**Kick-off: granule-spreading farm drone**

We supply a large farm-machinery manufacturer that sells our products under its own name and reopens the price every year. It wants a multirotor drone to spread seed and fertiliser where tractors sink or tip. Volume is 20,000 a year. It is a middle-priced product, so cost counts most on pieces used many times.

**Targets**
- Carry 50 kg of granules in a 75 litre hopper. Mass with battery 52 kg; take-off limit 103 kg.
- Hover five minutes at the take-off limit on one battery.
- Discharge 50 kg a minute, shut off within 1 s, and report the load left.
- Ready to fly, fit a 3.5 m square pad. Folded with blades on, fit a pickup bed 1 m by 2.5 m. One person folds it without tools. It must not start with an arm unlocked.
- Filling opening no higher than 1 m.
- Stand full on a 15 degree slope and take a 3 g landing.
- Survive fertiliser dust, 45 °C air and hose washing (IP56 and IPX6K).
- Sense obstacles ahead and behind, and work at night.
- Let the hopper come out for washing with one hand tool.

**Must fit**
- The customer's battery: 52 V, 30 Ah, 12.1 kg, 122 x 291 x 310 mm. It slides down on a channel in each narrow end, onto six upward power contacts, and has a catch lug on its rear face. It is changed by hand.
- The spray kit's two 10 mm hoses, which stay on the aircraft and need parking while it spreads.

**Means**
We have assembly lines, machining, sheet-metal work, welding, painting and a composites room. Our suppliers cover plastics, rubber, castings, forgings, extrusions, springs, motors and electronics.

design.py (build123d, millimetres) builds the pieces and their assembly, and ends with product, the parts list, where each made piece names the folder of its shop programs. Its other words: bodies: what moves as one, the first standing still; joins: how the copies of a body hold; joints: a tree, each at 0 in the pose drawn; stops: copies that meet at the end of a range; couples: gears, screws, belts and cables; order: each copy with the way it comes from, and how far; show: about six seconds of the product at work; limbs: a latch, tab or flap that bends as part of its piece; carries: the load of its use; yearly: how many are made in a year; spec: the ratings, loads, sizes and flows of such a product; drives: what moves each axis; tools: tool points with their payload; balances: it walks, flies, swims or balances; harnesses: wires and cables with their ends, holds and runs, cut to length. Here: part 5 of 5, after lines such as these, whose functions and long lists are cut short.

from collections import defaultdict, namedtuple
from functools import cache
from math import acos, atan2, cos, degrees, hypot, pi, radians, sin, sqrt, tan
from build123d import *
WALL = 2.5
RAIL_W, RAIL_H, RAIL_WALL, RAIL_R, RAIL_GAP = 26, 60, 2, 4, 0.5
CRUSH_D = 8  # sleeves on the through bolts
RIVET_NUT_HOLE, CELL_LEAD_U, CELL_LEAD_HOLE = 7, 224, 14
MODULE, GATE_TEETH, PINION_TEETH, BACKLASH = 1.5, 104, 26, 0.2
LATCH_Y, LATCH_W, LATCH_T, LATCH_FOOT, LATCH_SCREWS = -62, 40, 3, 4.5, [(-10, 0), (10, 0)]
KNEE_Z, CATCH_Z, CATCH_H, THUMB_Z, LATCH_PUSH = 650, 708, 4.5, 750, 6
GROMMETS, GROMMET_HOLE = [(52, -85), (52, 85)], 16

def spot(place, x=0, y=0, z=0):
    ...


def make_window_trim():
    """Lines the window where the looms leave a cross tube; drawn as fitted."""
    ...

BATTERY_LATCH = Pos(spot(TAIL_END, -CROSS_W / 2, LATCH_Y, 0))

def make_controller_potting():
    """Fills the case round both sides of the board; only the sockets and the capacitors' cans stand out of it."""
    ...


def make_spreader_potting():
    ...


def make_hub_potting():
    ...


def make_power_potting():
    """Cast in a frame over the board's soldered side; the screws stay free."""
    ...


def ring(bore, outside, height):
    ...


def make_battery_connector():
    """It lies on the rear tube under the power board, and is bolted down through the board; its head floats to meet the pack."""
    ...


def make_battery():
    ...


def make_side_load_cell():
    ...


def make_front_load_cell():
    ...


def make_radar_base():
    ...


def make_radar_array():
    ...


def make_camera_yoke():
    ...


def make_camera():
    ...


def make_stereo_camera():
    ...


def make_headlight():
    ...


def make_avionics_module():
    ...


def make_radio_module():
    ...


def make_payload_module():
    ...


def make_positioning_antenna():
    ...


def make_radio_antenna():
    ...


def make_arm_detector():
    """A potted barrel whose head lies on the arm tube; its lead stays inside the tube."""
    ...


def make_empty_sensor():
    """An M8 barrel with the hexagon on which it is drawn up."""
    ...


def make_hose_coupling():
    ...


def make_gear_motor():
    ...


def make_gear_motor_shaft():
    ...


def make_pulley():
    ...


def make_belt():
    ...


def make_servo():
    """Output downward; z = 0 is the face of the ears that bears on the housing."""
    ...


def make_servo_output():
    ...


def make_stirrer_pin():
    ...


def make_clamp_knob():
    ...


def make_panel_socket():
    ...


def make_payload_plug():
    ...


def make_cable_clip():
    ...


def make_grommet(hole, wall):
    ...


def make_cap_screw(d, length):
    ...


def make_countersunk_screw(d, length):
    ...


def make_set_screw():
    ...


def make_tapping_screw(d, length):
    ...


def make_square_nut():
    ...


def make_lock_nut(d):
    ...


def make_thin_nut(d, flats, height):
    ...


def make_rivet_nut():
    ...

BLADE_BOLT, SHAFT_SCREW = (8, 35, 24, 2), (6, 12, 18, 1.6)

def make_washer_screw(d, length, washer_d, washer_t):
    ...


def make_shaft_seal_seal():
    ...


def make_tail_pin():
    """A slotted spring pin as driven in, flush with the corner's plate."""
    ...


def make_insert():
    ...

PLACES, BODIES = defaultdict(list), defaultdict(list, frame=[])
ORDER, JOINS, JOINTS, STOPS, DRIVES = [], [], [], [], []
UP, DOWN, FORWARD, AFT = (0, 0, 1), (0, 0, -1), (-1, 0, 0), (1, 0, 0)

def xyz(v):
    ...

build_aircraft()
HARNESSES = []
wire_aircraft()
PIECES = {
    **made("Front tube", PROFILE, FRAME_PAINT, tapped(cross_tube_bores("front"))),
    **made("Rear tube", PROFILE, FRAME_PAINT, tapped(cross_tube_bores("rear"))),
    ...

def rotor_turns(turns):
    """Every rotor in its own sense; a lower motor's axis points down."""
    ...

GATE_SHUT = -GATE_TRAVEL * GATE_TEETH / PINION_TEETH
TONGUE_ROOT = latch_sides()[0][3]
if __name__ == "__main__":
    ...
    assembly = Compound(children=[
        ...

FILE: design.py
        *[place * piece for piece in [make_controller_potting()] for place in PLACES["Controller potting"]],  # Controller potting
        *[place * piece for piece in [make_hub_potting()] for place in PLACES["Hub potting"]],  # Hub potting
        *[place * piece for piece in [make_power_potting()] for place in PLACES["Power potting"]],  # Power potting
        *[place * piece for piece in [make_spreader_potting()] for place in PLACES["Spreader potting"]],  # Spreader potting
        *[place * piece for piece in [make_washer_screw(*BLADE_BOLT)] for place in PLACES["Blade bolt"]],  # Blade bolt
        *[place * piece for piece in [make_battery()] for place in PLACES["Battery"]],  # Battery
        *[place * piece for piece in [make_battery_connector()] for place in PLACES["Battery connector"]],  # Battery connector
        *[place * piece for piece in [make_side_load_cell()] for place in PLACES["Side load cell"]],  # Side load cell
        *[place * piece for piece in [make_front_load_cell()] for place in PLACES["Front load cell"]],  # Front load cell
        *[place * piece for piece in [make_radar_base()] for place in PLACES["Radar base"]],  # Radar base
        *[place * piece for piece in [make_radar_array()] for place in PLACES["Radar array"]],  # Radar array
        *[place * piece for piece in [make_camera_yoke()] for place in PLACES["Camera yoke"]],  # Camera yoke
        *[place * piece for piece in [make_camera()] for place in PLACES["Camera"]],  # Camera
        *[place * piece for piece in [make_stereo_camera()] for place in PLACES["Stereo camera"]],  # Stereo camera
        *[place * piece for piece in [make_headlight()] for place in PLACES["Headlight"]],  # Headlight
        *[place * piece for piece in [make_avionics_module()] for place in PLACES["Avionics module"]],  # Avionics module
        *[place * piece for piece in [make_radio_module()] for place in PLACES["Radio module"]],  # Radio module
        *[place * piece for piece in [make_payload_module()] for place in PLACES["Payload module"]],  # Payload module
        *[place * piece for piece in [make_positioning_antenna()] for place in PLACES["Positioning antenna"]],  # Positioning antenna
        *[place * piece for piece in [make_radio_antenna()] for place in PLACES["Radio antenna"]],  # Radio antenna
        *[place * piece for piece in [make_arm_detector()] for place in PLACES["Arm detector"]],  # Arm detector
        *[place * piece for piece in [make_empty_sensor()] for place in PLACES["Empty sensor"]],  # Empty sensor
        *[place * piece for piece in [make_hose_coupling()] for place in PLACES["Hose coupling"]],  # Hose coupling
        *[place * piece for piece in [make_gear_motor()] for place in PLACES["Gear motor"]],  # Gear motor
        *[place * piece for piece in [make_gear_motor_shaft()] for place in PLACES["Gear motor shaft"]],  # Gear motor shaft
        *[place * piece for piece in [make_pulley()] for place in PLACES["Pulley"]],  # Pulley
        *[place * piece for piece in [make_belt()] for place in PLACES["Belt"]],  # Belt
        *[place * piece for piece in [make_servo()] for place in PLACES["Servo"]],  # Servo
        *[place * piece for piece in [make_servo_output()] for place in PLACES["Servo output"]],  # Servo output
        *[place * piece for piece in [make_shaft_seal_seal()] for place in PLACES["Spindle seal"]],  # Spindle seal
        *[place * piece for piece in [make_stirrer_pin()] for place in PLACES["Stirrer pin"]],  # Stirrer pin
        *[place * piece for piece in [make_clamp_knob()] for place in PLACES["Clamp knob"]],  # Clamp knob
        *[place * piece for piece in [make_square_nut()] for place in PLACES["Square nut"]],  # Square nut
        *[place * piece for piece in [ring(5.3, CRUSH_D + 0.08, RAIL_W - RAIL_WALL)] for place in PLACES["Crush sleeve"]],  # Crush sleeve
        *[place * piece for piece in [make_tail_pin()] for place in PLACES["Tail pin"]],  # Tail pin
        *[place * piece for piece in [make_panel_socket()] for place in PLACES["Panel socket"]],  # Panel socket
        *[place * piece for piece in [make_payload_plug()] for place in PLACES["Payload plug"]],  # Payload plug
        *[place * piece for piece in [make_thin_nut(12, 15, 3)] for place in PLACES["Panel nut"]],  # Panel nut
        *[place * piece for piece in [make_cable_clip()] for place in PLACES["Cable clip"]],  # Cable clip
        *[place * piece for piece in [make_window_trim()] for place in PLACES["Window trim"]],  # Window trim
        *[place * piece for piece in [make_grommet(GROMMET_HOLE, WALL)] for place in PLACES["Grommet"]],  # Grommet
        *[place * piece for piece in [make_grommet(CELL_LEAD_HOLE, RAIL_WALL)] for place in PLACES["Small grommet"]],  # Small grommet
        *[place * piece for piece in [make_rivet_nut()] for place in PLACES["Rivet nut"]],  # Rivet nut
        *[place * piece for piece in [make_countersunk_screw(3, 8)] for place in PLACES["Countersunk screw"]],  # Countersunk screw
        *[place * piece for piece in [make_countersunk_screw(5, 12)] for place in PLACES["Saddle screw"]],  # Saddle screw
        *[place * piece for piece in [make_set_screw()] for place in PLACES["Set screw"]],  # Set screw
        *[place * piece for piece in [make_thin_nut(8, 13, 4)] for place in PLACES["Sensor nut"]],  # Sensor nut
        *[place * piece for piece in [make_insert()] for place in PLACES["Insert"]],  # Insert
        *[place * piece for piece in [make_cap_screw(6, 20)] for place in PLACES["Screw M6x20"]],  # Screw M6x20
        *[place * piece for piece in [make_cap_screw(5, 40)] for place in PLACES["Screw M5x40"]],  # Screw M5x40
        *[place * piece for piece in [make_lock_nut(5)] for place in PLACES["Nut M5"]],  # Nut M5
        *[place * piece for piece in [make_cap_screw(5, 45)] for place in PLACES["Screw M5x45"]],  # Screw M5x45
        *[place * piece for piece in [make_cap_screw(5, 16)] for place in PLACES["Screw M5x16"]],  # Screw M5x16
        *[place * piece for piece in [make_cap_screw(6, 14)] for place in PLACES["Screw M6x14"]],  # Screw M6x14
        *[place * piece for piece in [make_tapping_screw(4.2, 16)] for place in PLACES["Tapping screw 4.2x16"]],  # Tapping screw 4.2x16
        *[place * piece for piece in [make_cap_screw(4, 35)] for place in PLACES["Screw M4x35"]],  # Screw M4x35
        *[place * piece for piece in [make_cap_screw(4, 45)] for place in PLACES["Screw M4x45"]],  # Screw M4x45
        *[place * piece for piece in [make_lock_nut(4)] for place in PLACES["Nut M4"]],  # Nut M4
        *[place * piece for piece in [make_cap_screw(4, 10)] for place in PLACES["Screw M4x10"]],  # Screw M4x10
        *[place * piece for piece in [make_cap_screw(3, 8)] for place in PLACES["Screw M3x8"]],  # Screw M3x8
        *[place * piece for piece in [make_tapping_screw(3.5, 9.5)] for place in PLACES["Tapping screw 3.5x9.5"]],  # Tapping screw 3.5x9.5
        *[place * piece for piece in [make_tapping_screw(2.9, 9.5)] for place in PLACES["Tapping screw 2.9x9.5"]],  # Tapping screw 2.9x9.5
        *[place * piece for piece in [make_tapping_screw(2.9, 13)] for place in PLACES["Tapping screw 2.9x13"]],  # Tapping screw 2.9x13
        *[place * piece for piece in [make_tapping_screw(4.2, 13)] for place in PLACES["Tapping screw 4.2x13"]],  # Tapping screw 4.2x13
        *[place * piece for piece in [make_cap_screw(3, 6)] for place in PLACES["Screw M3x6"]],  # Screw M3x6
        *[place * piece for piece in [make_cap_screw(4, 14)] for place in PLACES["Screw M4x14"]],  # Screw M4x14
        *[place * piece for piece in [make_lock_nut(8)] for place in PLACES["Nut M8"]],  # Nut M8
        *[place * piece for piece in [make_lock_nut(6)] for place in PLACES["Nut M6"]],  # Nut M6
        *[place * piece for piece in [make_cap_screw(3, 12)] for place in PLACES["Screw M3x12"]],  # Screw M3x12
        *[place * piece for piece in [make_lock_nut(3)] for place in PLACES["Nut M3"]],  # Nut M3
        *[place * piece for piece in [make_tapping_screw(4.2, 32)] for place in PLACES["Tapping screw 4.2x32"]],  # Tapping screw 4.2x32
        *[place * piece for piece in [make_tapping_screw(2.9, 8)] for place in PLACES["Tapping screw 2.9x8"]],  # Tapping screw 2.9x8
    ])

product = {
    "name": "Coaxial agricultural drone with granule spreader",
    "yearly": 20000,
    "pieces": PIECES,
    "bodies": BODIES,
    "joins": JOINS,
    "joints": JOINTS,
    "stops": STOPS,
    "limbs": [{"name": "battery latch", "of": "Battery latch-1", "box": [[-60, -LATCH_W, TONGUE_ROOT[1]], [0, LATCH_W, 140]],
               "at": xyz(spot(BATTERY_LATCH, TONGUE_ROOT[0], 0, TONGUE_ROOT[1])), "axis": [0, 1, 0], "range": [0, LATCH_PUSH]}],
    "couples": [{"follows": "disc spin", "drive": "disc drive", "between": ["Pulley-1", "Pulley-2"], "belt": "Belt-1"},
                {"follows": "gate", "drive": "gate servo", "ratio": -PINION_TEETH / GATE_TEETH, "between": ["Gate-1", "Gate pinion-1"]}],
    "drives": DRIVES,
    "tools": [{"on": "Hopper-1", "at": [-60, 0, 560], "payload_kg": 50}],
    "balances": True,
    "harnesses": HARNESSES,
    "order": ORDER,
    "carries": [{"on": ["Hopper-1"], "newtons": 490}],
    "show": [{"move": {**rotor_turns(0.5), "gate servo": GATE_SHUT, "camera tilt": -60}, "seconds": 1.5},
             {"move": {**rotor_turns(3), "gate servo": 0, "disc drive": 720, "front radar scan": 720, "rear radar scan": 720, "camera tilt": 0}, "seconds": 4, "steady": True}],
    # the rating is IPX6K
    "spec": {"grams": 52000, "volts": 52, "ip": 56,
             "loads": [{"joint": "front right latch", "newtons": 90}, {"on": "Motor base-3", "newtons": 360, "way": UP}]},
}
